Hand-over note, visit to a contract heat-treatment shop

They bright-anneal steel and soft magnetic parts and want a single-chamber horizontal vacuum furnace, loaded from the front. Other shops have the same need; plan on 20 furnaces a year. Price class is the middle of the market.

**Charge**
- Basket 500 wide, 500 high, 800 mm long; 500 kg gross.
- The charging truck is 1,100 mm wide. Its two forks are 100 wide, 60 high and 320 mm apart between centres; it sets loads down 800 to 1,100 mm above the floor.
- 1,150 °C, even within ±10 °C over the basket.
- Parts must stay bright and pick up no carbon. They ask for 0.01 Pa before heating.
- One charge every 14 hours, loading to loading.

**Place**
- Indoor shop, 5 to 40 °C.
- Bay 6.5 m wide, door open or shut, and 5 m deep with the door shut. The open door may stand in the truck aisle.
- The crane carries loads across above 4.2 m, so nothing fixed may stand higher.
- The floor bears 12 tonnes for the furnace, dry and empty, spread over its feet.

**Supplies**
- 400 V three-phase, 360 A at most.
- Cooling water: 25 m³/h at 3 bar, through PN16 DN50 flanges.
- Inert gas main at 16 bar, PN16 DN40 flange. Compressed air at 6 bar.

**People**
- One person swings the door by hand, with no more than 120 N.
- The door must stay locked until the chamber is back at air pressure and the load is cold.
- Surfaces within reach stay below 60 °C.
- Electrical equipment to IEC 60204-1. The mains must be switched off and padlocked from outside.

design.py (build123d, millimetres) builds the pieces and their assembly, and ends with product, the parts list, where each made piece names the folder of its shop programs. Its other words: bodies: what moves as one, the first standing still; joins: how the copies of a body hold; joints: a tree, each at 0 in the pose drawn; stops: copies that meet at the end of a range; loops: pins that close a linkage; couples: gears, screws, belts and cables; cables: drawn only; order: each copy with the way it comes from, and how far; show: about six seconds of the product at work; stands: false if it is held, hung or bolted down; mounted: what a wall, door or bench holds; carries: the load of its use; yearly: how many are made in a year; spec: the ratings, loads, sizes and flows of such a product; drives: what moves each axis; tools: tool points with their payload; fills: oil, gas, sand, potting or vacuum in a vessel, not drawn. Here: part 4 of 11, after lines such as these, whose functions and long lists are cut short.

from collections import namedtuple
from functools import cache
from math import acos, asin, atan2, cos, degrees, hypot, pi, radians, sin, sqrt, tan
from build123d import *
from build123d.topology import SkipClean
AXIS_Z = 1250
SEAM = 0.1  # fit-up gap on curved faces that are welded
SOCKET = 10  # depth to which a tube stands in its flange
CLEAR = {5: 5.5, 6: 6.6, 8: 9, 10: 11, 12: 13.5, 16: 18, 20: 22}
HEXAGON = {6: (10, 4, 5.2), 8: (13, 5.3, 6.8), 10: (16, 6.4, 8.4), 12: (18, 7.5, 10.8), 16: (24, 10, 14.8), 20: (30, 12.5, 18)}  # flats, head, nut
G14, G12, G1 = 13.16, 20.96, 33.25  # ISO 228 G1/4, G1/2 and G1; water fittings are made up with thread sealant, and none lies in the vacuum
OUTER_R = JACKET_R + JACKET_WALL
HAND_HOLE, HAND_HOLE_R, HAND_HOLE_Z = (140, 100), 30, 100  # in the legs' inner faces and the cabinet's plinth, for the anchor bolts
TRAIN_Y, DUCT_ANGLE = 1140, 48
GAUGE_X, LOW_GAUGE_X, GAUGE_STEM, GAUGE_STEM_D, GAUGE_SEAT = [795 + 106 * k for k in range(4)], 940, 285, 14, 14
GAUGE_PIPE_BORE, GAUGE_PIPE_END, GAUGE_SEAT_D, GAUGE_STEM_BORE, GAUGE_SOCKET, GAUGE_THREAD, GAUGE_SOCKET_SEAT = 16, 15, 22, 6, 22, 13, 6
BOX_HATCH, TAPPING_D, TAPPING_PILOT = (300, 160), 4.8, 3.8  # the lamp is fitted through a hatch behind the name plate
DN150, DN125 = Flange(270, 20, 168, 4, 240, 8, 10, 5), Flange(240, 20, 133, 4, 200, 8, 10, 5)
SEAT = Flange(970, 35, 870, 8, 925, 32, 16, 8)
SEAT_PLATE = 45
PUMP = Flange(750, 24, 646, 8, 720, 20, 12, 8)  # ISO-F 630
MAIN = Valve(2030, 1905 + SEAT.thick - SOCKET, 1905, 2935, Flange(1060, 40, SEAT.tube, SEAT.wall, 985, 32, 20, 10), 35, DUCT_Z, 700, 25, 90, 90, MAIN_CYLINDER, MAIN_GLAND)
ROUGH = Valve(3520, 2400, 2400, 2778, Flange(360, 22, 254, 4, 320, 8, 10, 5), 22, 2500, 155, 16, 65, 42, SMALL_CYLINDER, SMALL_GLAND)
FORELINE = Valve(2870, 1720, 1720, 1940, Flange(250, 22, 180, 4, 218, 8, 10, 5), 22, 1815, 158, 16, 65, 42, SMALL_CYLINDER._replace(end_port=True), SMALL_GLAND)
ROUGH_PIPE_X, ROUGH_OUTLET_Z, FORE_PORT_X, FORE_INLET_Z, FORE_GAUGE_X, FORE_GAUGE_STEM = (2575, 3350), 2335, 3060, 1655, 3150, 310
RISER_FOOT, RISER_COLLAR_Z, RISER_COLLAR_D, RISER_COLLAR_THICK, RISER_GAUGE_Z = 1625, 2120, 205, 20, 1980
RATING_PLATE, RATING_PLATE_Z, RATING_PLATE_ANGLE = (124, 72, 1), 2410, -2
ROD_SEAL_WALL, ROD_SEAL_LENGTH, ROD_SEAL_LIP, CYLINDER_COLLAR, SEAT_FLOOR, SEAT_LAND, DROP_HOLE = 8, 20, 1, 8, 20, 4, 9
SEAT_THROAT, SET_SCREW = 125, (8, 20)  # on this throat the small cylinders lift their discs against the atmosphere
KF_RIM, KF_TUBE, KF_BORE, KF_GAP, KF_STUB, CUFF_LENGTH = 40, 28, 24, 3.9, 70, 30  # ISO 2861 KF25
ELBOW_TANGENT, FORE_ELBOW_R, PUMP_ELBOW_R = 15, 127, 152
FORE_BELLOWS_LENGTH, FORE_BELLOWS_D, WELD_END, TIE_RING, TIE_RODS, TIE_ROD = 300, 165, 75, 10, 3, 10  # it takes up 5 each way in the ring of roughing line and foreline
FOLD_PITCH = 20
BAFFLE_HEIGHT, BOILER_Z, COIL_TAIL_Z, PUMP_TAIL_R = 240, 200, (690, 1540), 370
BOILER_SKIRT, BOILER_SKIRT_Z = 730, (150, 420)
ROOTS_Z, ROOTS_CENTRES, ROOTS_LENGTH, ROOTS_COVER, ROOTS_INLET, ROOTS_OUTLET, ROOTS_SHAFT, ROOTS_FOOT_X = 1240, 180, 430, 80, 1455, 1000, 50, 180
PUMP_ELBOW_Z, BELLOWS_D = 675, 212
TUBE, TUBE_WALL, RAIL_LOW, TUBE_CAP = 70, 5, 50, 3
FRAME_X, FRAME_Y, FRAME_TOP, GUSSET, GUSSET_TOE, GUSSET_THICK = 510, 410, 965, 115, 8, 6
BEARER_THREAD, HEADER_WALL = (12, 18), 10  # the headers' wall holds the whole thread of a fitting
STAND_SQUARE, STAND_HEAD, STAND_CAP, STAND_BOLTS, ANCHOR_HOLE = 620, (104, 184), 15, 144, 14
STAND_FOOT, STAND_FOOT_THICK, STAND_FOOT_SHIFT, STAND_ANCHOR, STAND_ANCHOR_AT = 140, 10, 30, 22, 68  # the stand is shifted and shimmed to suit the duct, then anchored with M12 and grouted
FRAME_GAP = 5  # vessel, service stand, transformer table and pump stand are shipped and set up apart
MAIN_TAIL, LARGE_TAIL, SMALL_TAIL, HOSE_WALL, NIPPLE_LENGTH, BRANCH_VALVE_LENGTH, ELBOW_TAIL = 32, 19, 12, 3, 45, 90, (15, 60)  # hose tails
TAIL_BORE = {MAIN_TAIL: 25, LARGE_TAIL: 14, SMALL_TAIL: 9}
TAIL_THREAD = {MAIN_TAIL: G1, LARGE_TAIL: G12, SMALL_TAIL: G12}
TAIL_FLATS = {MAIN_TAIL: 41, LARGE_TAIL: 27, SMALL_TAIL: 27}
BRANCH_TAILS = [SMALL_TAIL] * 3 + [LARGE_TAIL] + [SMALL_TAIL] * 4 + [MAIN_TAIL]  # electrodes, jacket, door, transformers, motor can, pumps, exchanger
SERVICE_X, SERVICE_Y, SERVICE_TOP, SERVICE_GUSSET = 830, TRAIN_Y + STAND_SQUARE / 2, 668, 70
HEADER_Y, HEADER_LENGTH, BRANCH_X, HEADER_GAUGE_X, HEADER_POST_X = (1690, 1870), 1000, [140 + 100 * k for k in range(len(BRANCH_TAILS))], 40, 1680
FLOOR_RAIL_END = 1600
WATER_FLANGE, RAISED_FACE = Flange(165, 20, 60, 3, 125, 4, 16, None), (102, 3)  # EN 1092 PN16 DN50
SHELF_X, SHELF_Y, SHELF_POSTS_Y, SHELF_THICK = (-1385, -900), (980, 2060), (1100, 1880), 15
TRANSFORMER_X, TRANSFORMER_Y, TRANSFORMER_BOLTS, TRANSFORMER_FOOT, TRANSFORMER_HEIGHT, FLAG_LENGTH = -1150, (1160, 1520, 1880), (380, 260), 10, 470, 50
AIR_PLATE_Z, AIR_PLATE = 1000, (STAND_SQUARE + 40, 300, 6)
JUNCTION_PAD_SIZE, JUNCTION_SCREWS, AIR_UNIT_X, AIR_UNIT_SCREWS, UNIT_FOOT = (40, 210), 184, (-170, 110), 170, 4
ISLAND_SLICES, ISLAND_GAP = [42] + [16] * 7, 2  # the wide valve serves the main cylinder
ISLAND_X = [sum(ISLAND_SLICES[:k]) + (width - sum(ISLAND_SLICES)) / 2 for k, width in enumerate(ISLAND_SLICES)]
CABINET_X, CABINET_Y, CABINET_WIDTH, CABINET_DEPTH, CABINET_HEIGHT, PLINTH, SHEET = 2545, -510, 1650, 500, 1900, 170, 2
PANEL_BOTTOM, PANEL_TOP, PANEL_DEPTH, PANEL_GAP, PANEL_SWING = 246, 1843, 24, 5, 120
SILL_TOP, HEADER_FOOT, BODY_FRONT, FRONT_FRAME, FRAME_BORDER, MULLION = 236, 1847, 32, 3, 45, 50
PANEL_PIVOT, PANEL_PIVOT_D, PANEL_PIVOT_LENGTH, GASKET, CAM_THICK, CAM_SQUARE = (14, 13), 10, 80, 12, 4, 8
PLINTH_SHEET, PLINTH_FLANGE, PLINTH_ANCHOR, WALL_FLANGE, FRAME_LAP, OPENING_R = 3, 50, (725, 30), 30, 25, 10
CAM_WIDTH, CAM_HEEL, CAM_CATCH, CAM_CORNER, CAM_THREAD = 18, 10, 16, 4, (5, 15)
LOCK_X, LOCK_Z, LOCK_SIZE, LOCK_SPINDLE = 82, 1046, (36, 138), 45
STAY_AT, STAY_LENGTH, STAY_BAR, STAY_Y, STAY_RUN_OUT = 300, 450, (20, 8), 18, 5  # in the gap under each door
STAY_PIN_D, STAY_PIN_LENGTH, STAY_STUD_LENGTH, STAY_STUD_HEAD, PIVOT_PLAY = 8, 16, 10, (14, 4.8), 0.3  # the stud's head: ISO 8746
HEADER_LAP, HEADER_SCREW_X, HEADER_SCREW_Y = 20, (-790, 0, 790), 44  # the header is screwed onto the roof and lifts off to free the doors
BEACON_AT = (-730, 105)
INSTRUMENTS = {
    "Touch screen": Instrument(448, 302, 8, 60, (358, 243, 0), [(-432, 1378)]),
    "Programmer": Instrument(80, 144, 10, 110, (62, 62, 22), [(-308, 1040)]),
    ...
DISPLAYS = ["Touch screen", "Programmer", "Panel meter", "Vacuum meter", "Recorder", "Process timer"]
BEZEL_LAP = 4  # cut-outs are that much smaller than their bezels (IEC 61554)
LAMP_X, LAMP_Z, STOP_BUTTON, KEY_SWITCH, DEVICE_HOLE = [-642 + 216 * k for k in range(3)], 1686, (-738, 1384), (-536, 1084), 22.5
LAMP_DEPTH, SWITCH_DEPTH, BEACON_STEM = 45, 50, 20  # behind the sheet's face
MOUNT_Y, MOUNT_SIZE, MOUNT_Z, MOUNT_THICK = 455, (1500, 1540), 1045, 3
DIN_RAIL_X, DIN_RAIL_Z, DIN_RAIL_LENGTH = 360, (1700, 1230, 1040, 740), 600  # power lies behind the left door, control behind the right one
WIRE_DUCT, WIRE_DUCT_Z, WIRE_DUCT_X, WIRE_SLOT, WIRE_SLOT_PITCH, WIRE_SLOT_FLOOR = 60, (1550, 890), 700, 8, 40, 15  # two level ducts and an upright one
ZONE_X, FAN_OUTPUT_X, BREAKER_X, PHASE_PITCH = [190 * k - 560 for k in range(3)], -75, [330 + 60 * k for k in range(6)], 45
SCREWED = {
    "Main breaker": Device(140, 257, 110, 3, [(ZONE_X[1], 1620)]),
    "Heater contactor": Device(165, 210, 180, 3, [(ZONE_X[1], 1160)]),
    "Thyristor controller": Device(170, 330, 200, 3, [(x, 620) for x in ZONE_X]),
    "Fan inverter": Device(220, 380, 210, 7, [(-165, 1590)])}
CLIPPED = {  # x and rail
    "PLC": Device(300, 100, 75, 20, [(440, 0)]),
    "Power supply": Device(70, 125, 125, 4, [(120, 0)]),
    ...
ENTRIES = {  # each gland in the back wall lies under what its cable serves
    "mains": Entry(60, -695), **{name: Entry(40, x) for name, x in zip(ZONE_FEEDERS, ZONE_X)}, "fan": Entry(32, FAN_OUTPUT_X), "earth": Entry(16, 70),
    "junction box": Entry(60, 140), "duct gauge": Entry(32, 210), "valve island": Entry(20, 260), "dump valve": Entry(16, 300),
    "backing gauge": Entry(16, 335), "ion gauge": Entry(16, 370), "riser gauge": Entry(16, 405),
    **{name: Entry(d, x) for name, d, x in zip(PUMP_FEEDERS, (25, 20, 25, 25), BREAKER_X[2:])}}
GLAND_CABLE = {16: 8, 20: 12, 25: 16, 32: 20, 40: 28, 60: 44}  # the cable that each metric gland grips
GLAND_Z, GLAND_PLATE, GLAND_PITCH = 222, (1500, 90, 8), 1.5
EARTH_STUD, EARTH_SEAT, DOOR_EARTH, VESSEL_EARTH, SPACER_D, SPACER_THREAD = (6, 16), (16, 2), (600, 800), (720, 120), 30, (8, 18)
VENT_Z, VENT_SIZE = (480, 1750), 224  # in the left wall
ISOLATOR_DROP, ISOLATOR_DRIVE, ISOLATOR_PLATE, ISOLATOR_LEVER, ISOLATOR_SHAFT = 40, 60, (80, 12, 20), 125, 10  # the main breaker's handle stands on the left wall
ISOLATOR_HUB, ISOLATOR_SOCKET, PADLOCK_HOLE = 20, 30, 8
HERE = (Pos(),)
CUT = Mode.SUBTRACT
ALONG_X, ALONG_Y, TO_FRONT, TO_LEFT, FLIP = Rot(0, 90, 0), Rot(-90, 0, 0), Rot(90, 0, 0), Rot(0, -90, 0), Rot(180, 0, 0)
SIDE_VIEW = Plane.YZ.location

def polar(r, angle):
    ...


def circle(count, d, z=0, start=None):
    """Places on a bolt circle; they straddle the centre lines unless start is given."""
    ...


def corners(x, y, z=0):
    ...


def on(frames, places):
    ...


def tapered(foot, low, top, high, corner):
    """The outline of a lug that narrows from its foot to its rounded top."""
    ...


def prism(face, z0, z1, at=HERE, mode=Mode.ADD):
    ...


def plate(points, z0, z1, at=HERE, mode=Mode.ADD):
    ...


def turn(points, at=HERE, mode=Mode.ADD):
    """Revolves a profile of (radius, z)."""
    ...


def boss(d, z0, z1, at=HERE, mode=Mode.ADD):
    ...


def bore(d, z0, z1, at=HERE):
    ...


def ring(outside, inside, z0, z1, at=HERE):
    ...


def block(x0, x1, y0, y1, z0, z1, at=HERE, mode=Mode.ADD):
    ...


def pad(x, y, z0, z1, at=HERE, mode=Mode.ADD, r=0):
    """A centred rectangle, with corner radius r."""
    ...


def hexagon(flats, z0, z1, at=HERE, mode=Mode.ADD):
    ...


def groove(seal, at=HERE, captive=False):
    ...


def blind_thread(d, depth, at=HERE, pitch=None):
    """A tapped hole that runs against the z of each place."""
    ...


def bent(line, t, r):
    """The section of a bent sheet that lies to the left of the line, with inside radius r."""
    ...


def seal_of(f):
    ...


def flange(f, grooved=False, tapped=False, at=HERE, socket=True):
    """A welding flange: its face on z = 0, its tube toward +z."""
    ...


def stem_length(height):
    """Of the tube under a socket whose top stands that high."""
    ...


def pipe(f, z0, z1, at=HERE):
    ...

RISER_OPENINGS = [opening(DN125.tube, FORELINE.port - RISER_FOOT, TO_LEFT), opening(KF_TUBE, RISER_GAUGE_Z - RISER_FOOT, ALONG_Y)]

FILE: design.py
STAND_HEADS = circle(4, STAND_SQUARE * sqrt(2))
STAND_HOLES = [Pos(0, s * STAND_BOLTS / 2) for s in (-1, 1)]
SEAT_THREADS = [(SEAT.bolt, 24, circle(SEAT.count, SEAT.circle)),
                (PUMP.bolt, 20, on(circle(PUMP.count, PUMP.circle) + on(STAND_HEADS, STAND_HOLES), [Pos(0, 0, -SEAT_PLATE) * FLIP]))]


@cache
def make_main_seat():
    with BuildPart() as part:
        ring(SEAT.rim, PUMP.tube - 2 * PUMP.wall, -SEAT_PLATE, 0)
        groove(seal_of(SEAT))
        for d, depth, places in SEAT_THREADS:
            blind_thread(d, depth, places)
    return part.part


def small_seat(v, f, face):
    """The valve's floor, with a neck for a weld end or for a flange whose face is that high."""
    shoulder = face + f.thick - v.seat
    with BuildPart() as part:
        boss(v.lid.tube + 2 * SEAT_LAND, -SEAT_FLOOR, 0)
        boss(f.tube + 2 * SEAT_LAND, shoulder, 0)
        ring(f.tube, SEAT_THROAT, shoulder - SOCKET, 0)
    return part.part


@cache
def make_roughing_seat():
    return small_seat(ROUGH, DN150, ROUGH_OUTLET_Z)


@cache
def make_foreline_seat():
    return small_seat(FORELINE, DN125, FORE_INLET_Z)


@cache
def make_rating_plate():
    with BuildPart() as part:
        ring(SEAT.tube + 2 * (SEAM + RATING_PLATE[2]), SEAT.tube + 2 * SEAM, -RATING_PLATE[1] / 2, RATING_PLATE[1] / 2)
        block(-RATING_PLATE[0] / 2, RATING_PLATE[0] / 2, -SEAT.tube, 0, -100, 100, mode=Mode.INTERSECT)
    return part.part


@cache
def make_roughing_pipe():
    with BuildPart() as part:
        pipe(DN125, DN125.thick - SOCKET, ROUGH_PIPE_X[1] - ROUGH_PIPE_X[0] - DN125.thick + SOCKET)
    return part.part


@cache
def make_riser():
    with BuildPart() as part:
        pipe(DN150, DN150.thick - SOCKET, ROUGH_OUTLET_Z - RISER_FOOT - DN150.thick + SOCKET)
        for d, place in RISER_OPENINGS:
            bore(d, 0, DN150.tube, [place])
    return part.part


@cache
def make_riser_collar():
    with BuildPart() as part:
        ring(RISER_COLLAR_D, DN150.tube + 2 * SEAM, 0, RISER_COLLAR_THICK)
    return part.part


@cache
def make_foreline_gauge_stem():
    with BuildPart() as part:
        ring(GAUGE_STEM_D, GAUGE_STEM_BORE, 0, stem_length(FORE_GAUGE_STEM))
    return part.part


def elbow_end(r):
    return Pos(r + ELBOW_TANGENT + SOCKET, 0, r + ELBOW_TANGENT + SOCKET) * TO_LEFT


def elbow(f, r):
    far = r + ELBOW_TANGENT + SOCKET
    with BuildPart() as part:
        with BuildLine():
            FilletPolyline((0, 0, SOCKET), (0, 0, far), (far - SOCKET, 0, far), radius=r)
        with BuildSketch(Plane.XY.offset(SOCKET)):
            Circle(f.tube / 2)
            Circle(f.tube / 2 - f.wall, mode=CUT)
        sweep()
    return part.part


@cache
def make_foreline_elbow():
    return elbow(DN125, FORE_ELBOW_R)


@cache
def make_pump_elbow():
    return elbow(DN150, PUMP_ELBOW_R)


def convolutions(root, crest, length, cuff):
    """The outline of a bellows between its two plain cuffs."""
    folds = round((length - 2 * cuff) / FOLD_PITCH)
    starts = [length / 2 + FOLD_PITCH * (k - folds / 2) for k in range(folds)]
    return [p for z in starts for p in ((root, z + 3), (crest, z + 3, 6), (crest, z + FOLD_PITCH - 3, 6), (root, z + FOLD_PITCH - 3))]


@cache
def make_foreline_bellows():
    """The tie rods' nuts are locked once the last flange is tight; they then bear the atmosphere's 1.8 kN."""
    length, root, cuff = FORE_BELLOWS_LENGTH, DN125.tube / 2, WELD_END + TIE_RING
    ends, rods = [Pos(), Pos(0, 0, length) * FLIP], circle(TIE_RODS, DN125.circle)
    across, _, nut = HEXAGON[TIE_ROD]
    with BuildPart() as part:
        turn([(0, 0), (root, 0), *convolutions(root, FORE_BELLOWS_D / 2, length, cuff + 5), (root, length), (0, length)])
        boss(DN125.rim, WELD_END, cuff, ends)
        boss(TIE_ROD, WELD_END - 15, length - WELD_END + 15, rods)
        hexagon(across, WELD_END - nut, cuff + nut, on(ends, rods))
        bore(DN125.tube - 2 * DN125.wall, 0, length)
    return part.part


def bellows(length, sleeved=False):
    """Its through holes lie at z = 0, its tapped and grooved flange at the far end."""
    root = DN150.tube / 2
    wave = convolutions(root, BELLOWS_D / 2, length, 35)
    if sleeved:
        wave = [p[:2] for p in wave[:2] + wave[-2:]]
    with BuildPart() as part:
        turn([(root - DN150.wall, 0), (root, 0), *wave, (root, length), (root - DN150.wall, length)])
        flange(DN150, socket=False)
        flange(DN150, True, True, [Pos(0, 0, length) * FLIP], socket=False)
    return part.part


@cache
def make_inlet_bellows():
    return bellows(RISER_FOOT - ROOTS_INLET)


@cache
def make_outlet_bellows():
    return bellows(ROOTS_OUTLET - PUMP_ELBOW_Z, sleeved=True)


def kf_end(length, at=HERE):
    turn([(KF_BORE / 2, 0), (KF_RIM / 2, 0), (KF_RIM / 2, 3), (KF_TUBE / 2, 4.6), (KF_TUBE / 2, length), (KF_BORE / 2, length)], at)
    bore(26.2, 0, 2.5, at)


@cache
def make_kf_stub():
    with BuildPart() as part:
        kf_end(KF_STUB)
    return part.part


@cache
def make_kf_ring():
    with BuildPart() as part:
        boss(38, -KF_GAP / 2, KF_GAP / 2)
        ring(26, KF_BORE, -4, 4)
    return part.part


@cache
def make_kf_clamp_half():
    rim, root = KF_GAP / 2 + 3, KF_GAP / 2 + 4.2
    with BuildPart() as part:
        turn([(15.5, -9), (29, -9), (29, 9), (15.5, 9), (15.5, root), (20, rim), (21, rim), (21, -rim), (20, -rim), (15.5, -root)])
        block(25, 42, 0, 10, -7, 7)
        block(-50, 50, -50, 0, -10, 10, mode=CUT)
    return part.part


@cache
def make_pirani_head():
    with BuildPart() as part:
        kf_end(40)
        boss(33, 40, 125)
    return part.part


@cache
def make_ion_head():
    with BuildPart() as part:
        kf_end(50)
        pad(66, 66, 50, 150, r=6)
    return part.part


@cache
def make_load_feedthrough():
    with BuildPart() as part:
        kf_end(30)
        boss(KF_TUBE, 30, 36)
        pad(30, 26, 36, 62, r=3)
        boss(1.5, -KF_STUB - 20, 30, corners(8, 8))
    return part.part


@cache
def make_hose_cuff():
    with BuildPart() as part:
        kf_end(CUFF_LENGTH)
    return part.part


# The Roots blower's axis runs along x
ROTORS = [Pos(0, s * ROOTS_CENTRES / 2) * SIDE_VIEW for s in (1, -1)]
ROOTS_FEET = corners(2 * ROOTS_FOOT_X, FRAME_Y)
LOBE_R = 0.75 * ROOTS_CENTRES
COVER_END = ROOTS_LENGTH / 2 + ROOTS_COVER


def oval(r, x0, x1, mode=Mode.ADD):
    with BuildSketch() as outline:
        SlotCenterToCenter(ROOTS_CENTRES, 2 * r)
    prism(outline.sketch, x0, x1, [SIDE_VIEW], mode)


@cache
def make_roots_housing():
    half, top, bottom, sole = ROOTS_LENGTH / 2, ROOTS_INLET - ROOTS_Z, ROOTS_OUTLET - ROOTS_Z, FRAME_TOP - ROOTS_Z
    with BuildPart() as part:
        oval(152, -half, half)
        for k in range(-2, 3):
            oval(166, 82 * k - 6, 82 * k + 6)
        boss(200, bottom, top)
        for x in (-ROOTS_FOOT_X, ROOTS_FOOT_X):
            pad(60, FRAME_Y - 50, sole, -100, [Pos(x, 0)])
            pad(60, FRAME_Y + 50, sole, sole + 20, [Pos(x, 0)])
        flange(DN150, True, True, [Pos(0, 0, top) * FLIP, Pos(0, 0, bottom)], socket=False)
        bore(DN150.tube - 2 * DN150.wall, bottom, top)
        bore(2 * LOBE_R + 0.4, -half, half, ROTORS)
        bore(CLEAR[12], sole, sole + 20, ROOTS_FEET)
    return part.part


@cache
def make_roots_cover():
    with BuildPart() as part:
        oval(215, ROOTS_LENGTH / 2, COVER_END)
        fillet(part.faces().sort_by(Axis.X)[-1].edges(), 10)
        bore(ROOTS_SHAFT + 0.1, 0, COVER_END, ROTORS)
    return part.part


@cache
def make_roots_gear_case():
    end = COVER_END + ROOTS_COVER
    with BuildPart() as part:
        oval(160, COVER_END, end)
        for rotor, side in zip(ROTORS, (0, 180)):
            block(150, 188, -5, 5, COVER_END, end, [rotor * Rot(0, 0, side + 12 * k) for k in range(-7, 8) if k])
        oval(110, COVER_END, end - 14, CUT)
    return part.part


def roots_rotor(tail):
    """Two cycloidal lobes on a shaft, with a timing gear of module 6."""
    pitch, lobe = ROOTS_CENTRES / 2, []
    for k in range(96):
        t = radians(3.75 * k)
        if cos(2 * t) > 0:
            p = Vector(5 * cos(t) + cos(5 * t), 5 * sin(t) + sin(5 * t)) * (pitch / 4)
        else:
            p = Vector(3 * cos(t) - cos(3 * t), 3 * sin(t) + sin(3 * t)) * (pitch / 4)
        lobe.append(p)
    lobe = [p + (lobe[k - 1] - lobe[(k + 1) % 96]).normalized().cross(Vector(0, 0, 1)) * 0.6 for k, p in enumerate(lobe)]
    teeth, base = 30, pitch * cos(radians(20))
    involute = lambda r: degrees(tan(acos(min(base / r, 1))) - acos(min(base / r, 1)))
    flank = [(r, 90 / teeth - 0.06 + involute(pitch) - involute(r)) for r in (pitch - 7.5, base, pitch - 2.5, pitch, pitch + 3, pitch + 6)]
    tooth = [(r, -a) for r, a in flank] + flank[::-1]
    with BuildPart() as part:
        with BuildSketch(Plane.XY.offset(0.3 - ROOTS_LENGTH / 2)):
            with BuildLine():
                for k in range(4):
                    Spline(*[lobe[(24 * k + 12 + i) % 96] for i in range(25)])
            make_face()
        extrude(amount=ROOTS_LENGTH - 0.6)
        boss(ROOTS_SHAFT, -tail, COVER_END + 55)
        plate([polar(r, a + k * 360 / teeth) for k in range(teeth) for r, a in tooth], COVER_END + 10, COVER_END + 50)
    return part.part


@cache
def make_roots_drive_rotor():
    with BuildPart() as part:
        add(roots_rotor(COVER_END + 380))
        boss(125, -COVER_END - 320, -COVER_END - 130)
    return part.part


@cache
def make_roots_driven_rotor():
    return roots_rotor(COVER_END - 5)


@cache
def make_roots_motor():
    axis = [ROTORS[0] * Pos(0, 0, -COVER_END) * FLIP]
    with BuildPart() as part:
        oval(152, -COVER_END - 20, -ROOTS_LENGTH / 2)
        bore(ROOTS_SHAFT + 0.1, -COVER_END, 0, ROTORS)
        turn([(0, 0), (95, 0), (95, 80), (112, 90), (112, 360), (130, 360), (130, 440, 25), (0, 440)], axis)
        block(108, 130, -2.5, 2.5, 100, 350, on(axis, circle(20, 0)))
        block(100, 190, -55, 55, 140, 260, axis)
        bore(ROOTS_SHAFT + 0.1, 0, 381, axis)
        bore(126, 129, 321, axis)
    return part.part


PUMP_INLET_Z = PUMP_ELBOW_Z - PUMP_ELBOW_R - ELBOW_TANGENT - SOCKET
BACKING_TAILS = [Pos(60, y, 600) for y in (330, 370)]  # its cooling jacket
BACKING_MOTOR, BACKING_BOX = Pos(0, 820, 230), 180  # the motor and its terminal box

@cache
def make_backing_pump():
    inlet, motor = [Pos(0, 0, PUMP_INLET_Z) * ALONG_Y], [BACKING_MOTOR * ALONG_X]
    with BuildPart() as part:
        block(-330, 230, 130, 1000, 0, 80)
        plate([(150, 80), (560, 80), (560, 600, 60), (260, 600, 40), (260, 430), (150, 430, 80)], -210, 170, [SIDE_VIEW])
        boss(300, -230, 195, [Pos(0, 340, 260) * ALONG_X])
        turn([(0, -215), (112, -215), (112, 110), (130, 110), (130, 200, 25), (0, 200)], motor)
        block(108, 130, -2.5, 2.5, -190, 100, on(motor, circle(20, 0)))
        pad(110, 110, 100, BACKING_BOX, [BACKING_MOTOR], r=10)
        block(-150, 120, 720, 920, 80, 140)
        plate([(140, 80), (950, 80), (950, 340, 90), (140, 520, 180)], -320, -210, [SIDE_VIEW])  # belt guard
        boss(90, 600, 680, [Pos(-100, 460)])  # exhaust
        boss(SMALL_TAIL, 0, NIPPLE_LENGTH, BACKING_TAILS)
        boss(DN150.tube, 0, 300, inlet)
        flange(DN150, True, True, inlet, socket=False)
        bore(DN150.tube - 2 * DN150.wall, 0, 290, inlet)
    return part.part


HOLDING_PUMP_PORTS, HOLDING_OUTLET = [Pos(x, 0, 250) for x in (-110, -180)], Pos(50, 0, 50) * TO_LEFT * FLIP


@cache
def make_holding_pump():
    with BuildPart() as part:
        pad(400, 150, 0, 25)
        block(-240, 0, -80, 80, 25, 210)
        boss(150, 0, 250, [Pos(0, 0, 110) * ALONG_X])
        block(60, 160, -45, 45, 170, 225)
        kf_end(45, on(HOLDING_PUMP_PORTS, [FLIP]))
    return part.part


@cache
def make_cooled_baffle():
    inside = PUMP.tube / 2 - PUMP.wall
    middle = [Pos(0, 0, BAFFLE_HEIGHT / 2) * ALONG_Y]
    with BuildPart() as part:
        pipe(PUMP, 0, BAFFLE_HEIGHT)
        flange(PUMP, socket=False)
        flange(PUMP, grooved=True, at=[Pos(0, 0, BAFFLE_HEIGHT) * FLIP], socket=False)
        for r in range(20, int(inside) - 45, 48):
            turn([(r, -50), (r + 3, -50), (r + 51, 0), (r + 3, 50), (r, 50), (r + 48, 0)], [Pos(0, 0, BAFFLE_HEIGHT / 2)])
        pad(24, 24, -inside - 4, inside + 4, middle)
        ring(SMALL_TAIL, TAIL_BORE[SMALL_TAIL], -PUMP_TAIL_R, PUMP_TAIL_R, middle)
    return part.part


PUMP_FACE_Z = MAIN.seat - SEAT_PLATE - BAFFLE_HEIGHT
FORE_NECK = Pos(FORELINE.x, TRAIN_Y, FORE_INLET_Z + DN125.thick - SOCKET) * FLIP * Rot(0, 0, 180)
FORE_STEP = 2 * (FORE_ELBOW_R + ELBOW_TANGENT)  # two elbows lead the foreline over the blower's motor
FORE_BELLOWS, FORE_ARM_X = FORE_NECK * Pos(FORE_STEP, 0, FORE_STEP), FORELINE.x - FORE_STEP - MAIN.x
PUMP_OUTLET = FORE_BELLOWS * Pos(0, 0, FORE_BELLOWS_LENGTH + DN125.thick - SOCKET) * FLIP
HOLDING_PORT = Pos(FORE_ARM_X, DN125.tube / 2 + 50, 950) * ALONG_Y
BACKING_GAUGE_PORT = Pos(FORE_ARM_X, -DN125.tube / 2 - 50, 850) * TO_FRONT
BOILER_FLOOR = BOILER_Z + 120
COIL_TAILS = [Pos(0, 0, COIL_TAIL_Z[0]) * ALONG_Y, Pos(0, 0, COIL_TAIL_Z[1]) * TO_LEFT]


@cache
def make_diffusion_pump():
    r, inside = PUMP.tube / 2, PUMP.tube / 2 - PUMP.wall
    outlet = [Pos(-MAIN.x, -TRAIN_Y, 0) * PUMP_OUTLET * FLIP]
    arm, column, top = [Pos(0, 0, 560) * ALONG_X], [Pos(FORE_ARM_X, 0)], outlet[0].position.Z - DN125.thick
    coil = [p for z in range(720, 1500, 105) for p in ((r, z), (r + 16, z), (r + 16, z + 16), (r, z + 16))]
    with BuildPart() as part:
        turn([(0, BOILER_FLOOR - 15), (r, BOILER_FLOOR - 15), *coil, (r, PUMP_FACE_Z), (0, PUMP_FACE_Z)], [Rot(0, 0, 180)])
        boss(DN125.tube, 0, FORE_ARM_X, arm)
        boss(150, 470, top, column)
        boss(SMALL_TAIL, r - 2, PUMP_TAIL_R, COIL_TAILS)
        kf_end(50, [HOLDING_PORT * FLIP, BACKING_GAUGE_PORT * FLIP])
        turn(bent([(BOILER_SKIRT / 2, BOILER_SKIRT_Z[0]), (BOILER_SKIRT / 2, BOILER_SKIRT_Z[1]), (r - 1, BOILER_SKIRT_Z[1])], 2, 4))  # it keeps hands off the boiler
        pad(8, 60, BOILER_SKIRT / 2 - 5, BOILER_SKIRT / 2, on(circle(24, 0, BOILER_SKIRT_Z[1] - 50), [TO_FRONT]), CUT)
        block(-62, 62, -PUMP.rim / 2, -r, BOILER_SKIRT_Z[0], BOILER_Z + 82, mode=CUT)
        flange(PUMP, True, True, [Pos(0, 0, PUMP_FACE_Z) * FLIP], socket=False)
        flange(DN125, True, True, outlet, socket=False)
        bore(2 * inside, BOILER_FLOOR, PUMP_FACE_Z, [Rot(0, 0, 180)])
        bore(DN125.tube - 8, 0, FORE_ARM_X, arm)
        bore(142, 476, top - 6, column)
        bore(DN125.tube - 8, 0, 2 * DN125.thick, outlet)
        bore(KF_BORE, -60, -3, [HOLDING_PORT, BACKING_GAUGE_PORT])
    return part.part


@cache
def make_jet_stack():
    tiers = [(250, 0, 380), (190, 380, 640), (125, 640, 880), (55, 880, 1120)]
    with BuildPart() as part:
        for (r, z0, z1), above in zip(tiers, [t[0] - 3 for t in tiers[1:]] + [0]):
            turn([(r - 3, z0), (r, z0), (r, z1 - 7), (r + 32, z1 - 60), (r + 35, z1 - 58), (r, z1), (above, z1), (above, z1 - 3), (r - 3, z1 - 3)])
            bore(20, r - 6, r + 2, on(circle(6, 0, z1 - 40), [ALONG_X]))
    return part.part


@cache
def make_pump_boiler():
    with BuildPart() as part:
        boss(PUMP.tube + 30, BOILER_Z, BOILER_FLOOR - 15)
        block(-60, 60, -PUMP.rim / 2, 0, BOILER_Z, BOILER_Z + 80)
    return part.part


@cache
def make_holding_valve():
    with BuildPart() as part:
        kf_end(30)
        pad(50, 50, 30, 80, r=4)
        boss(48, 80, 140)
        kf_end(26, [HOLDING_OUTLET * FLIP])
    return part.part


def square_tube(length, height=TUBE, anchor=False, wall=TUBE_WALL):
    """Along z from 0; height lies along y."""
    with BuildPart() as part:
        pad(TUBE, height, 0, length, r=wall + TUBE_WALL)
        pad(TUBE - 2 * wall, height - 2 * wall, 0, length, mode=CUT, r=TUBE_WALL)
        if anchor:
            bore(ANCHOR_HOLE, -height, height, [Pos(0, 0, length / 2) * ALONG_Y])
    return part.part


@cache
def make_frame_post():
    return square_tube(FRAME_TOP - TUBE_CAP)


BEARER_HOLES = [Pos(0, TUBE / 2, (FRAME_X - TUBE) / 2 + s * ROOTS_FOOT_X) * ALONG_Y for s in (-1, 1)]


@cache
def make_frame_bearer():
    with BuildPart() as part:
        pad(TUBE, TUBE, 0, FRAME_X - TUBE)  # solid, for the blower's bolts
        blind_thread(*BEARER_THREAD, BEARER_HOLES)
    return part.part


@cache
def make_frame_sill():
    return square_tube(FRAME_X - TUBE, RAIL_LOW)


@cache
def make_frame_tie():
    return square_tube(FRAME_Y - TUBE, RAIL_LOW, anchor=True)


@cache
def make_tube_cap():
    with BuildPart() as part:
        pad(TUBE, TUBE, -TUBE_CAP, 0, r=2 * TUBE_WALL)
    return part.part


def gusset(leg):
    with BuildPart() as part:
        plate([(0, 0), (leg, 0), (leg, GUSSET_TOE), (GUSSET_TOE, leg), (0, leg)], -GUSSET_THICK / 2, GUSSET_THICK / 2)
    return part.part


@cache
def make_frame_gusset():
    return gusset(GUSSET)


STAND_TOP = MAIN.seat - SEAT_PLATE - STAND_CAP


@cache
def make_valve_post():
    return square_tube(STAND_TOP - STAND_FOOT_THICK)


AIR_PLATE_SEAT = Pos(0, TUBE / 2, AIR_PLATE_Z - STAND_FOOT_THICK) * ALONG_Y


@cache
def make_rear_valve_post():
    with BuildPart() as part:
        add(make_valve_post())
        bore(6, -TUBE_WALL, 0, [AIR_PLATE_SEAT])
    return part.part


@cache
def make_valve_post_foot():
    with BuildPart() as part:
        pad(STAND_FOOT, STAND_FOOT, 0, STAND_FOOT_THICK, [Pos(STAND_FOOT_SHIFT, STAND_FOOT_SHIFT)], r=10)
        bore(STAND_ANCHOR, 0, STAND_FOOT_THICK, [Pos(STAND_ANCHOR_AT, STAND_ANCHOR_AT)])
    return part.part


@cache
def make_valve_stand_tie():
    return square_tube(STAND_SQUARE - TUBE, RAIL_LOW)


@cache
def make_valve_post_head():
    with BuildPart() as part:
        pad(*STAND_HEAD, 0, STAND_CAP, r=10)
        bore(CLEAR[12], 0, STAND_CAP, STAND_HOLES)
    return part.part


# Services
@cache
def make_service_post():
    return square_tube(SERVICE_TOP)


@cache
def make_service_rail():
    return square_tube(HEADER_Y[1] - SERVICE_Y - TUBE)


@cache
def make_floor_rail():
    return square_tube(FLOOR_RAIL_END - SERVICE_X - TUBE / 2, RAIL_LOW, anchor=True)


ARM_DROP = AXIS_Z - SERVICE_TOP + TUBE / 2
ARM_COPE = Pos(0, ARM_DROP, SERVICE_X - TUBE / 2) * ALONG_X  # the vessel's axis, seen from the arm


@cache
def make_service_arm():
    """It carries the conduit from the jacket, to which it is coped, to the post."""
    with BuildPart() as part:
        add(square_tube(SERVICE_X - sqrt(OUTER_R ** 2 - ARM_DROP ** 2) + TUBE))
        bore(2 * (OUTER_R + FRAME_GAP), -TUBE, TUBE, [ARM_COPE])
    return part.part


@cache
def make_shelf_tie():
    return square_tube(SHELF_X[1] - SHELF_X[0] - 2 * TUBE, RAIL_LOW, anchor=True)


@cache
def make_service_gusset():
    return gusset(SERVICE_GUSSET)


*HEADER_PORTS, GAUGE_PORT = [Pos(0, TUBE / 2, x) * ALONG_Y for x in (*BRANCH_X, HEADER_GAUGE_X)]


def ports_of(tail):
    return [place for place, size in zip(HEADER_PORTS, BRANCH_TAILS) if size == tail]


@cache
def make_return_header():
    with BuildPart() as part:
        add(square_tube(HEADER_LENGTH, wall=HEADER_WALL))
        for tail, d in TAIL_THREAD.items():
            bore(d, -HEADER_WALL, 0, ports_of(tail))
    return part.part


@cache
def make_supply_header():
    with BuildPart() as part:
        add(make_return_header())
        bore(G14, -HEADER_WALL, 0, [GAUGE_PORT])
    return part.part


@cache
def make_water_flange():
    f = WATER_FLANGE
    with BuildPart() as part:
        boss(f.rim, 0, f.thick - RAISED_FACE[1])
        ring(RAISED_FACE[0], f.tube - 2 * f.wall, 0, f.thick)
        bore(CLEAR[f.bolt], 0, f.thick, circle(f.count, f.circle))
    return part.part


def branch_fitting(tail):
    boss(TAIL_THREAD[tail], -HEADER_WALL, 0)
    hexagon(TAIL_FLATS[tail], 0, 55)
    boss(tail, 55, BRANCH_VALVE_LENGTH)


SWITCH_PLUG = Pos(32, 0, 36) * ALONG_X


@cache
def make_flow_switch(tail):
    with BuildPart() as part:
        branch_fitting(tail)
        block(0, 26, -8, 8, 18, 54)  # the reed contact's case
        boss(12, -6, 0, [SWITCH_PLUG])
        bore(TAIL_BORE[tail], -HEADER_WALL, BRANCH_VALVE_LENGTH)
    return part.part


@cache
def make_branch_valve(tail):
    with BuildPart() as part:
        branch_fitting(tail)
        boss(12, 0, 28, [Pos(0, 0, 28) * ALONG_X])
        block(28, 32, -8, 8, 18, 100)
        bore(TAIL_BORE[tail], -HEADER_WALL, BRANCH_VALVE_LENGTH)
    return part.part


TRANSFORMERS = [Pos(TRANSFORMER_X, y, SHELF_THICK) for y in TRANSFORMER_Y]
TRANSFORMER_FLAGS = [Pos(60, y, TRANSFORMER_HEIGHT) for y in (-70, 70)]
TRANSFORMER_TAILS = [Pos(-100, y, TRANSFORMER_HEIGHT) for y in (-110, 110)]
SHELF_HOLES = on(TRANSFORMERS, corners(*TRANSFORMER_BOLTS))


@cache
def make_transformer_shelf():
    with BuildPart() as part:
        block(*SHELF_X, *SHELF_Y, 0, SHELF_THICK)
        bore(12, -SHELF_THICK, 0, SHELF_HOLES)
    return part.part


@cache
def make_transformer():
    eyes = [Pos(0, y, TRANSFORMER_HEIGHT + 30) * TO_FRONT for y in (-140, 140)]
    with BuildPart() as part:
        pad(420, 320, 0, TRANSFORMER_FOOT)
        pad(330, 320, TRANSFORMER_FOOT, TRANSFORMER_HEIGHT, r=20)
        pad(96, 64, 0, 2 * FLAG_LENGTH, TRANSFORMER_FLAGS, r=10)  # insulating hoods over flag and cable lug
        pad(90, 58, 0, 2 * FLAG_LENGTH - 3, TRANSFORMER_FLAGS, CUT, 7)
        bore(38, FLAG_LENGTH, 2 * FLAG_LENGTH, TRANSFORMER_FLAGS)
        pad(60, 14, 0, FLAG_LENGTH, TRANSFORMER_FLAGS)
        boss(SMALL_TAIL, 0, NIPPLE_LENGTH, TRANSFORMER_TAILS)
        pad(84, 38, 0, 12, TRANSFORMER_FLAGS, r=8)  # the flags' bushings
        plate(tapered(80, -30, 50, 28, 18), -5, 5, eyes)
        bore(26, -5, 5, eyes)
        bore(CLEAR[12], 0, TRANSFORMER_FOOT, corners(*TRANSFORMER_BOLTS))
    return part.part


AIR_UNITS = [Pos(x, 0) for x in AIR_UNIT_X]
AIR_SCREWS = [Pos(s * AIR_UNIT_SCREWS / 2, 0) for s in (-1, 1)]
AIR_PLATE_SCREWS = [Pos(s * STAND_SQUARE / 2, 0) for s in (-1, 1)]
DUMP_COIL = Pos(50, -30, 38) * TO_FRONT


@cache
def make_air_plate():
    with BuildPart() as part:
        pad(*AIR_PLATE[:2], -AIR_PLATE[2], 0, r=6)
        bore(6, -AIR_PLATE[2], 0, on(AIR_UNITS, AIR_SCREWS))
        bore(CLEAR[6], -AIR_PLATE[2], 0, AIR_PLATE_SCREWS)
    return part.part


@cache
def make_air_service_unit():
    with BuildPart() as part:
        pad(190, 40, 0, UNIT_FOOT)
        pad(150, 60, UNIT_FOOT, 70, r=6)
        boss(48, -130, 0, [Pos(0, 0, 38) * ALONG_Y])
        boss(36, 0, 85, [Pos(x, 0, 38) * ALONG_Y for x in (-50, 0)])
        pad(30, 30, 0, 45, [DUMP_COIL], r=4)
        bore(CLEAR[6], 0, UNIT_FOOT, AIR_SCREWS)
    return part.part


@cache
def make_valve_island():
    with BuildPart() as part:
        pad(190, 100, 0, UNIT_FOOT)
        pad(sum(ISLAND_SLICES), 120, UNIT_FOOT, 35)
        for x, width in zip(ISLAND_X, ISLAND_SLICES):
            pad(width - ISLAND_GAP, 110, 35, 75, [Pos(x, 0)])
        bore(CLEAR[6], 0, UNIT_FOOT, AIR_SCREWS)
    return part.part


# Cabinet
HALF = CABINET_WIDTH / 2
WALL_FRONT, WALL_BACK, WALL_FOOT, WALL_TOP = BODY_FRONT + FRONT_FRAME, CABINET_DEPTH - SHEET, PLINTH + SHEET, CABINET_HEIGHT - SHEET
OPENING = (HALF - FRAME_BORDER - MULLION, PANEL_TOP - PANEL_BOTTOM - 2 * FRAME_LAP)
OPENINGS = [Pos(s * (MULLION + OPENING[0] / 2), (PANEL_TOP + PANEL_BOTTOM) / 2) for s in (-1, 1)]
PANEL_PIVOTS = [Pos(s * (HALF - PANEL_PIVOT[0]), PANEL_PIVOT[1]) for s in (-1, 1)]
ROUND_DEVICES = [*[(x, LAMP_Z) for x in LAMP_X], STOP_BUTTON, KEY_SWITCH]
VENTS = [Pos(0, 0, z) * ALONG_X for z in VENT_Z]
MOUNT_STUDS = corners(MOUNT_SIZE[0] - 50, MOUNT_SIZE[1] - 50)
RAIL_SCREWS = [Pos(s * (DIN_RAIL_LENGTH / 2 - 12), 0) for s in (-1, 1)]
LOCK_AXIS, KEY_CYLINDER = Pos(0, LOCK_SPINDLE), Pos(0, -46)
HEADER_SCREWS = [Pos(x, HEADER_SCREW_Y) for x in HEADER_SCREW_X]
GLANDS = [Pos(entry.x, 0) for entry in ENTRIES.values()]
DIN_RAILS = [Pos(DIN_RAIL_X, z) for z in DIN_RAIL_Z]
WIRE_DUCTS = [*[Pos(DIN_RAIL_X, z) for z in WIRE_DUCT_Z], Pos(WIRE_DUCT_X, sum(WIRE_DUCT_Z) / 2) * Rot(0, 0, 90)]
DEVICES = {**SCREWED, **CLIPPED}
BREAKER = DEVICES["Main breaker"]
ISOLATOR_DEPTH, ISOLATOR_Z = BREAKER.depth + ISOLATOR_DRIVE / 2, BREAKER.places[0][1] - ISOLATOR_DROP
ISOLATOR = Pos(0, (WALL_FRONT + WALL_BACK) / 2 - MOUNT_Y + ISOLATOR_DEPTH, ISOLATOR_Z) * ALONG_X


@cache
def make_plinth_channel():
    with BuildPart() as part:
        plate(bent([(PLINTH_FLANGE, PLINTH), (0, PLINTH), (0, 0), (PLINTH_FLANGE, 0)], PLINTH_SHEET, PLINTH_SHEET), PLINTH_SHEET - HALF, HALF - PLINTH_SHEET, [SIDE_VIEW])
        bore(ANCHOR_HOLE, 0, PLINTH_SHEET, [Pos(s * PLINTH_ANCHOR[0], PLINTH_ANCHOR[1]) for s in (-1, 1)])
        pad(*HAND_HOLE, 0, PLINTH_SHEET, [Pos(s * PLINTH_ANCHOR[0], 0, PLINTH / 2) * ALONG_Y for s in (-1, 1)], CUT, HAND_HOLE_R)
    return part.part


@cache
def make_plinth_end():
    with BuildPart() as part:
        pad(CABINET_DEPTH, PLINTH, -PLINTH_SHEET / 2, PLINTH_SHEET / 2)
    return part.part


@cache
def make_cabinet_floor():
    with BuildPart() as part:
        block(-HALF, HALF, 0, CABINET_DEPTH, 0, SHEET)
    return part.part


@cache
def make_cabinet_roof():
    with BuildPart() as part:
        block(-HALF, HALF, BODY_FRONT, CABINET_DEPTH, -SHEET, 0)
        bore(DEVICE_HOLE, -SHEET, 0, [Pos(*BEACON_AT)])
        bore(TAPPING_PILOT, -SHEET, 0, HEADER_SCREWS)
    return part.part


def side_wall():
    half = (WALL_BACK - WALL_FRONT) / 2
    plate(bent([(-WALL_FLANGE, -half), (0, -half), (0, half), (-WALL_FLANGE, half)], SHEET, SHEET), WALL_FOOT, WALL_TOP)


@cache
def make_right_wall():
    with BuildPart() as part:
        side_wall()
    return part.part


@cache
def make_left_wall():
    with BuildPart() as part:
        side_wall()
        pad(VENT_SIZE, VENT_SIZE, -SHEET, 0, VENTS, CUT)
        pad(ISOLATOR_PLATE[0] - BEZEL_LAP, ISOLATOR_PLATE[0] - BEZEL_LAP, -SHEET, 0, [ISOLATOR], CUT)
    return part.part


@cache
def make_back_wall():
    with BuildPart() as part:
        block(-HALF, HALF, WALL_FOOT, WALL_TOP, 0, SHEET)
        for d, x in ENTRIES.values():
            bore(d + 2, 0, SHEET, [Pos(x, GLAND_Z)])
    return part.part


def glands_of(d):
    return [place for place, entry in zip(GLANDS, ENTRIES.values()) if entry.thread == d]


@cache
def make_gland_plate():
    with BuildPart() as part:
        pad(*GLAND_PLATE[:2], -GLAND_PLATE[2], 0, r=8)
        for d in GLAND_CABLE:
            bore(d, -GLAND_PLATE[2], 0, glands_of(d))
    return part.part


@cache
def make_front_frame():
    with BuildPart() as part:
        block(-HALF, HALF, WALL_FOOT, WALL_TOP, -FRONT_FRAME, 0)
        pad(*OPENING, -FRONT_FRAME, 0, OPENINGS, CUT, OPENING_R)
    return part.part


def front_channel(z0, z1, lap=0):
    """Both its flanges hold the doors' pivots."""
    plate(bent([(BODY_FRONT + lap, z1), (0, z1), (0, z0), (BODY_FRONT, z0)], SHEET, SHEET), -HALF, HALF, [SIDE_VIEW])
    bore(PANEL_PIVOT_D + SEAM, z0, z1, PANEL_PIVOTS)


@cache
def make_cabinet_header():
    with BuildPart() as part:
        front_channel(HEADER_FOOT, CABINET_HEIGHT + SHEET, HEADER_LAP)
        bore(CLEAR[5], CABINET_HEIGHT, CABINET_HEIGHT + SHEET, HEADER_SCREWS)
    return part.part


def stay_slider(angle):
    """How far from the cabinet's middle a stay's pin stands in the sill when its door is open that far."""
    along, ahead = polar(STAY_AT, angle)
    return HALF - PANEL_PIVOT[0] - along - sqrt(STAY_LENGTH ** 2 - (ahead + STAY_Y - PANEL_PIVOT[1]) ** 2)


@cache
def make_cabinet_sill():
    inner, outer = stay_slider(0) - STAY_RUN_OUT, stay_slider(PANEL_SWING) - PIVOT_PLAY / 2
    with BuildPart() as part:
        front_channel(WALL_FOOT, SILL_TOP)
        with BuildSketch(Plane.XY.offset(SILL_TOP)), Locations(*[(s * (inner + outer) / 2, STAY_Y) for s in (-1, 1)]):
            SlotCenterToCenter(outer - inner, STAY_PIN_D + PIVOT_PLAY)
        extrude(amount=-SHEET, mode=CUT)
    return part.part


STAY_EYES = [Pos(), Pos(STAY_LENGTH, 0)]


@cache
def make_door_stay():
    with BuildPart() as part:
        with BuildSketch(), Locations((STAY_LENGTH / 2, 0)):
            SlotCenterToCenter(STAY_LENGTH, STAY_BAR[0])
        extrude(amount=STAY_BAR[1])
        bore(STAY_PIN_D, 0, STAY_BAR[1], STAY_EYES)
    return part.part


@cache
def make_stay_stud():
    d, height = STAY_STUD_HEAD
    with BuildPart() as part:
        turn([(0, 0), (d / 2, 0), (d / 2, height, height - 0.5), (0, height)])
        boss(STAY_PIN_D, -STAY_STUD_LENGTH, 0)
    return part.part


def cabinet_door(side):
    """A pan seen from the front: its face on z = 0."""
    x0, x1 = sorted((side * PANEL_GAP, side * HALF))
    relief = 2 * SHEET + 0.5
    pivot = Pos(side * (HALF - PANEL_PIVOT[0]), 0, -PANEL_PIVOT[1]) * ALONG_Y
    with BuildPart() as part:
        plate(bent([(x1, -PANEL_DEPTH), (x1, 0), (x0, 0), (x0, -PANEL_DEPTH)], SHEET, SHEET), relief - PANEL_TOP, -PANEL_BOTTOM - relief, [TO_FRONT])
        plate(bent([(PANEL_TOP, -PANEL_DEPTH), (PANEL_TOP, 0), (PANEL_BOTTOM, 0), (PANEL_BOTTOM, -PANEL_DEPTH)], SHEET, SHEET), x0 + relief, x1 - relief, [SIDE_VIEW])
        bore(PANEL_PIVOT_D + PIVOT_PLAY, PANEL_BOTTOM, PANEL_TOP, [pivot])
        bore(STAY_PIN_D + PIVOT_PLAY, PANEL_BOTTOM, PANEL_BOTTOM + SHEET, [pivot * Pos(-side * STAY_AT, 0)])
        pad(LOCK_SIZE[0] - BEZEL_LAP, LOCK_SIZE[1] - BEZEL_LAP, -SHEET, 0, [Pos(side * LOCK_X, LOCK_Z)], CUT)
        for i in INSTRUMENTS.values():
            if side * i.places[0][0] > 0:
                pad(i.width - BEZEL_LAP, i.height - BEZEL_LAP, -SHEET, 0, [Pos(*p) for p in i.places], CUT)
        if side < 0:
            bore(DEVICE_HOLE, -SHEET, 0, [Pos(*p) for p in ROUND_DEVICES])
    return part.part


@cache
def make_left_door():
    return cabinet_door(-1)


@cache
def make_right_door():
    return cabinet_door(1)


@cache
def make_door_gasket():
    with BuildPart() as part:
        pad(OPENING[0] + 2 * GASKET, OPENING[1] + 2 * GASKET, 0, BODY_FRONT - SHEET, r=OPENING_R + GASKET)
        pad(*OPENING, 0, BODY_FRONT, mode=CUT, r=OPENING_R)
    return part.part


@cache
def make_pivot_spacer():
    with BuildPart() as part:
        ring(16, PANEL_PIVOT_D + PIVOT_PLAY, 0, PANEL_BOTTOM - SILL_TOP)
    return part.part


def snap_in(width, height, bezel, depth):
    """A case that goes through a cut-out: its catches spring out behind the sheet."""
    pad(width, height, 0, bezel, r=3)
    pad(width - BEZEL_LAP - 0.5, height - BEZEL_LAP - 0.5, -depth, 0)
    edge = (height - BEZEL_LAP) / 2
    plate([(edge - 1, -SHEET - 0.05), (edge + 0.6, -SHEET - 0.05), (edge - 1, -12)], -8, 8, on(BOTH_SIDES, [SIDE_VIEW]))


@cache
def make_instrument(name):
    i = INSTRUMENTS[name]
    with BuildPart() as part:
        snap_in(*i[:4])
        pad(*i.window[:2], i.bezel - (3 if name in DISPLAYS else 1), i.bezel, [Pos(0, i.window[2])], CUT)
        if i.window[2] > 0:
            pad(i.width / 8, 9, i.bezel, i.bezel + 1.5, [Pos((k - 1.5) * i.width / 5, 14 - i.height / 2) for k in range(4)])
        if name == "Panel meter":
            plate([(38, -37), (38, -2), (3, -37)], i.bezel - 0.3, i.bezel + 0.5)  # the movement's cover
        if name == "Vacuum meter":
            pad(60, i.window[1] + 4, i.bezel - 0.9, i.bezel, [Pos(0, i.window[2])])  # between the rough and the high vacuum reading
            boss(20, i.bezel, i.bezel + 12, [Pos(i.width / 2 - 20, 18 - i.height / 2)])
    return part.part


@cache
def make_display(name):
    i = INSTRUMENTS[name]
    with BuildPart() as part:
        pad(*i.window[:2], i.bezel - 3, i.bezel - 1, [Pos(0, i.window[2])])
        if name == "Panel meter":
            block(46, 54, -0.5, 0.5, i.bezel - 1.3, i.bezel, [Pos(26, -26) * Rot(0, 0, 90 + 9 * k) for k in range(11)], CUT)
            block(-6, 44, -0.8, 0.8, i.bezel - 1, i.bezel - 0.4, [Pos(26, -26) * Rot(0, 0, 170)])
    return part.part


@cache
def make_pilot_lamp():
    with BuildPart() as part:
        turn([(0, -LAMP_DEPTH), (11, -LAMP_DEPTH), (11, 0), (20, 0), (20, 5), (17, 5), (17, 20, 12), (0, 20)])
    return part.part


@cache
def make_stop_button():
    with BuildPart() as part:
        turn([(0, -SWITCH_DEPTH), (11, -SWITCH_DEPTH), (11, 0), (15, 0), (15, 10), (10, 10), (10, 18), (21, 18), (21, 32, 9), (0, 32)])
    return part.part


@cache
def make_key_switch():
    with BuildPart() as part:
        turn([(0, -SWITCH_DEPTH), (11, -SWITCH_DEPTH), (11, 0), (16, 0), (16, 12, 3), (0, 12)])
        pad(5, 36, 12, 36, r=2)
    return part.part


@cache
def make_beacon_base():
    with BuildPart() as part:
        turn([(0, -BEACON_STEM), (11, -BEACON_STEM), (11, 0), (50, 0), (50, 55), (0, 55)])
    return part.part


@cache
def make_beacon_dome():
    with BuildPart() as part:
        turn([(48, 55), (52, 55), (50, 155, 35), (0, 155), (0, 152), (47, 152, 32)])
    return part.part


@cache
def make_lock_case():
    with BuildPart() as part:
        snap_in(*LOCK_SIZE, 5, 22)
        boss(22, 5, 12, [KEY_CYLINDER])
        pad(2.5, 10, 6, 12, [KEY_CYLINDER], CUT)
        bore(10.1, -22, 5, [LOCK_AXIS])
    return part.part


CAM_Z = -WALL_FRONT - 0.05 - CAM_THICK


@cache
def make_lock_handle():
    with BuildPart() as part:
        plate([(-13, -72, 4), (13, -72, 4), (13, 18, 6), (-13, 18, 6)], 5.05, 15)
        boss(10, CAM_Z + CAM_THICK, 6)
        boss(16, CAM_Z + CAM_THICK, -22.05)
        pad(CAM_SQUARE, CAM_SQUARE, CAM_Z + 0.5, -22)
        bore(CAM_THREAD[0], CAM_Z, CAM_Z + CAM_THREAD[1])
    return part.part


@cache
def make_lock_cam():
    tip = LOCK_X - MULLION + CAM_CATCH
    with BuildPart() as part:
        pad(tip + CAM_HEEL, CAM_WIDTH, 0, CAM_THICK, [Pos((tip - CAM_HEEL) / 2, 0)], r=CAM_CORNER)
        pad(CAM_SQUARE + 0.2, CAM_SQUARE + 0.2, 0, CAM_THICK, mode=CUT)
    return part.part


def device_screws(d):
    return corners(d.width - 20, d.height + 16)


MOUNT_THREADS = {6: [Pos(*p) * screw for d in SCREWED.values() for p in d.places for screw in device_screws(d)],
                 5: on(DIN_RAILS + WIRE_DUCTS, RAIL_SCREWS)}


@cache
def make_mounting_plate():
    with BuildPart() as part:
        pad(*MOUNT_SIZE, -MOUNT_THICK, 0, [Pos(0, MOUNT_Z)])
        bore(CLEAR[8], -MOUNT_THICK, 0, on([Pos(0, MOUNT_Z)], MOUNT_STUDS))
        for d, places in MOUNT_THREADS.items():
            bore(d, -MOUNT_THICK, 0, places)
    return part.part


@cache
def make_plate_spacer():
    with BuildPart() as part:
        boss(SPACER_D, MOUNT_Y - WALL_BACK, -MOUNT_THICK)
        blind_thread(*SPACER_THREAD, [Pos(0, 0, -MOUNT_THICK)])
    return part.part


@cache
def make_earth_stud():
    with BuildPart() as part:
        boss(EARTH_SEAT[0], 0, EARTH_SEAT[1])  # the lug's seat, kept free of paint
        boss(EARTH_STUD[0], 0, EARTH_STUD[1])
    return part.part


@cache
def make_din_rail():
    with BuildPart() as part:  # EN 60715, 35 x 7.5
        half = [(12.5, 1), (12.5, 7.5), (17.5, 7.5), (17.5, 6.5), (13.5, 6.5), (13.5, 0)]
        plate(half + [(-y, z) for y, z in half[::-1]], -DIN_RAIL_LENGTH / 2, DIN_RAIL_LENGTH / 2, [SIDE_VIEW])
        bore(CLEAR[5], 0, 1, RAIL_SCREWS)
    return part.part


@cache
def make_wire_duct():
    slots = DIN_RAIL_LENGTH // WIRE_SLOT_PITCH // 2
    with BuildPart() as part:
        pad(DIN_RAIL_LENGTH, WIRE_DUCT, 0, WIRE_DUCT)
        pad(DIN_RAIL_LENGTH, WIRE_DUCT - 4, 1, WIRE_DUCT, mode=CUT)
        pad(WIRE_SLOT, WIRE_DUCT, WIRE_SLOT_FLOOR, WIRE_DUCT, [Pos(WIRE_SLOT_PITCH * k, 0) for k in range(-slots, slots + 1)], CUT)
        bore(CLEAR[5], 0, 1, RAIL_SCREWS)
    return part.part


@cache
def make_device(name):
    d = DEVICES[name]
    shoulder, pitch = 0.7 * d.depth, min(d.width / d.ways, PHASE_PITCH)
    terminals = [Pos((k - (d.ways - 1) / 2) * pitch, s * 0.4 * d.height) for k in range(d.ways) for s in (-1, 1)]
    with BuildPart() as part:
        pad(d.width, d.height, 2, shoulder)
        pad(d.width, 0.6 * d.height, 2, d.depth)
        if name in SCREWED:
            pad(d.width - 4, d.height - 4, shoulder, shoulder + 6)  # terminal covers, with holes for a test probe
            bore(3, shoulder, shoulder + 6, terminals)
        else:
            bore(pitch / 2, shoulder - 3, shoulder, terminals)
        if name == "Main breaker":
            pad(d.width, 0.56 * d.height, d.depth, d.depth + ISOLATOR_DRIVE)  # the rotary drive lies over the toggle
            bore(ISOLATOR_HUB + 0.2, 0, ISOLATOR_SOCKET + 5, [Pos(-d.width / 2, -ISOLATOR_DROP, ISOLATOR_DEPTH) * ALONG_X])
        if name == "Motor breaker":
            pad(0.6 * d.width, 0.36 * d.height, d.depth - 4, d.depth, mode=CUT)
            pad(0.5 * d.width, 0.1 * d.height, d.depth - 4, 1.2 * d.depth, [Pos(0, 0.1 * d.height)], r=3)  # toggle
        if "contactor" in name:
            pad(0.5 * d.width, 0.2 * d.height, d.depth - 3, d.depth, mode=CUT)  # the contact carrier's window
        if name in ("Thyristor controller", "Fan inverter"):
            pad(80, 36, d.depth - 2, d.depth, [Pos(0, 55)], CUT)  # display, keys and cooling slots
            pad(14, 10, d.depth, d.depth + 2, [Pos(20 * k - 30, 20) for k in range(4)])
            pad(d.width - 40, 5, d.depth - 4, d.depth, [Pos(0, -20 - 12 * k) for k in range(6)], CUT)
        if name in SCREWED:
            pad(d.width, d.height + 32, 0, UNIT_FOOT)
            bore(CLEAR[6], 0, UNIT_FOOT, device_screws(d))
        else:
            pad(d.width, 34, 0, 7.5, mode=CUT)
            pad(d.width, 35.1, 6.45, 7.5, mode=CUT)
    return part.part


@cache
def make_isolator_plate():
    size, bezel, depth = ISOLATOR_PLATE
    with BuildPart() as part:
        snap_in(size, size, bezel, depth)
        bore(ISOLATOR_HUB + 0.2, -depth, bezel)
    return part.part
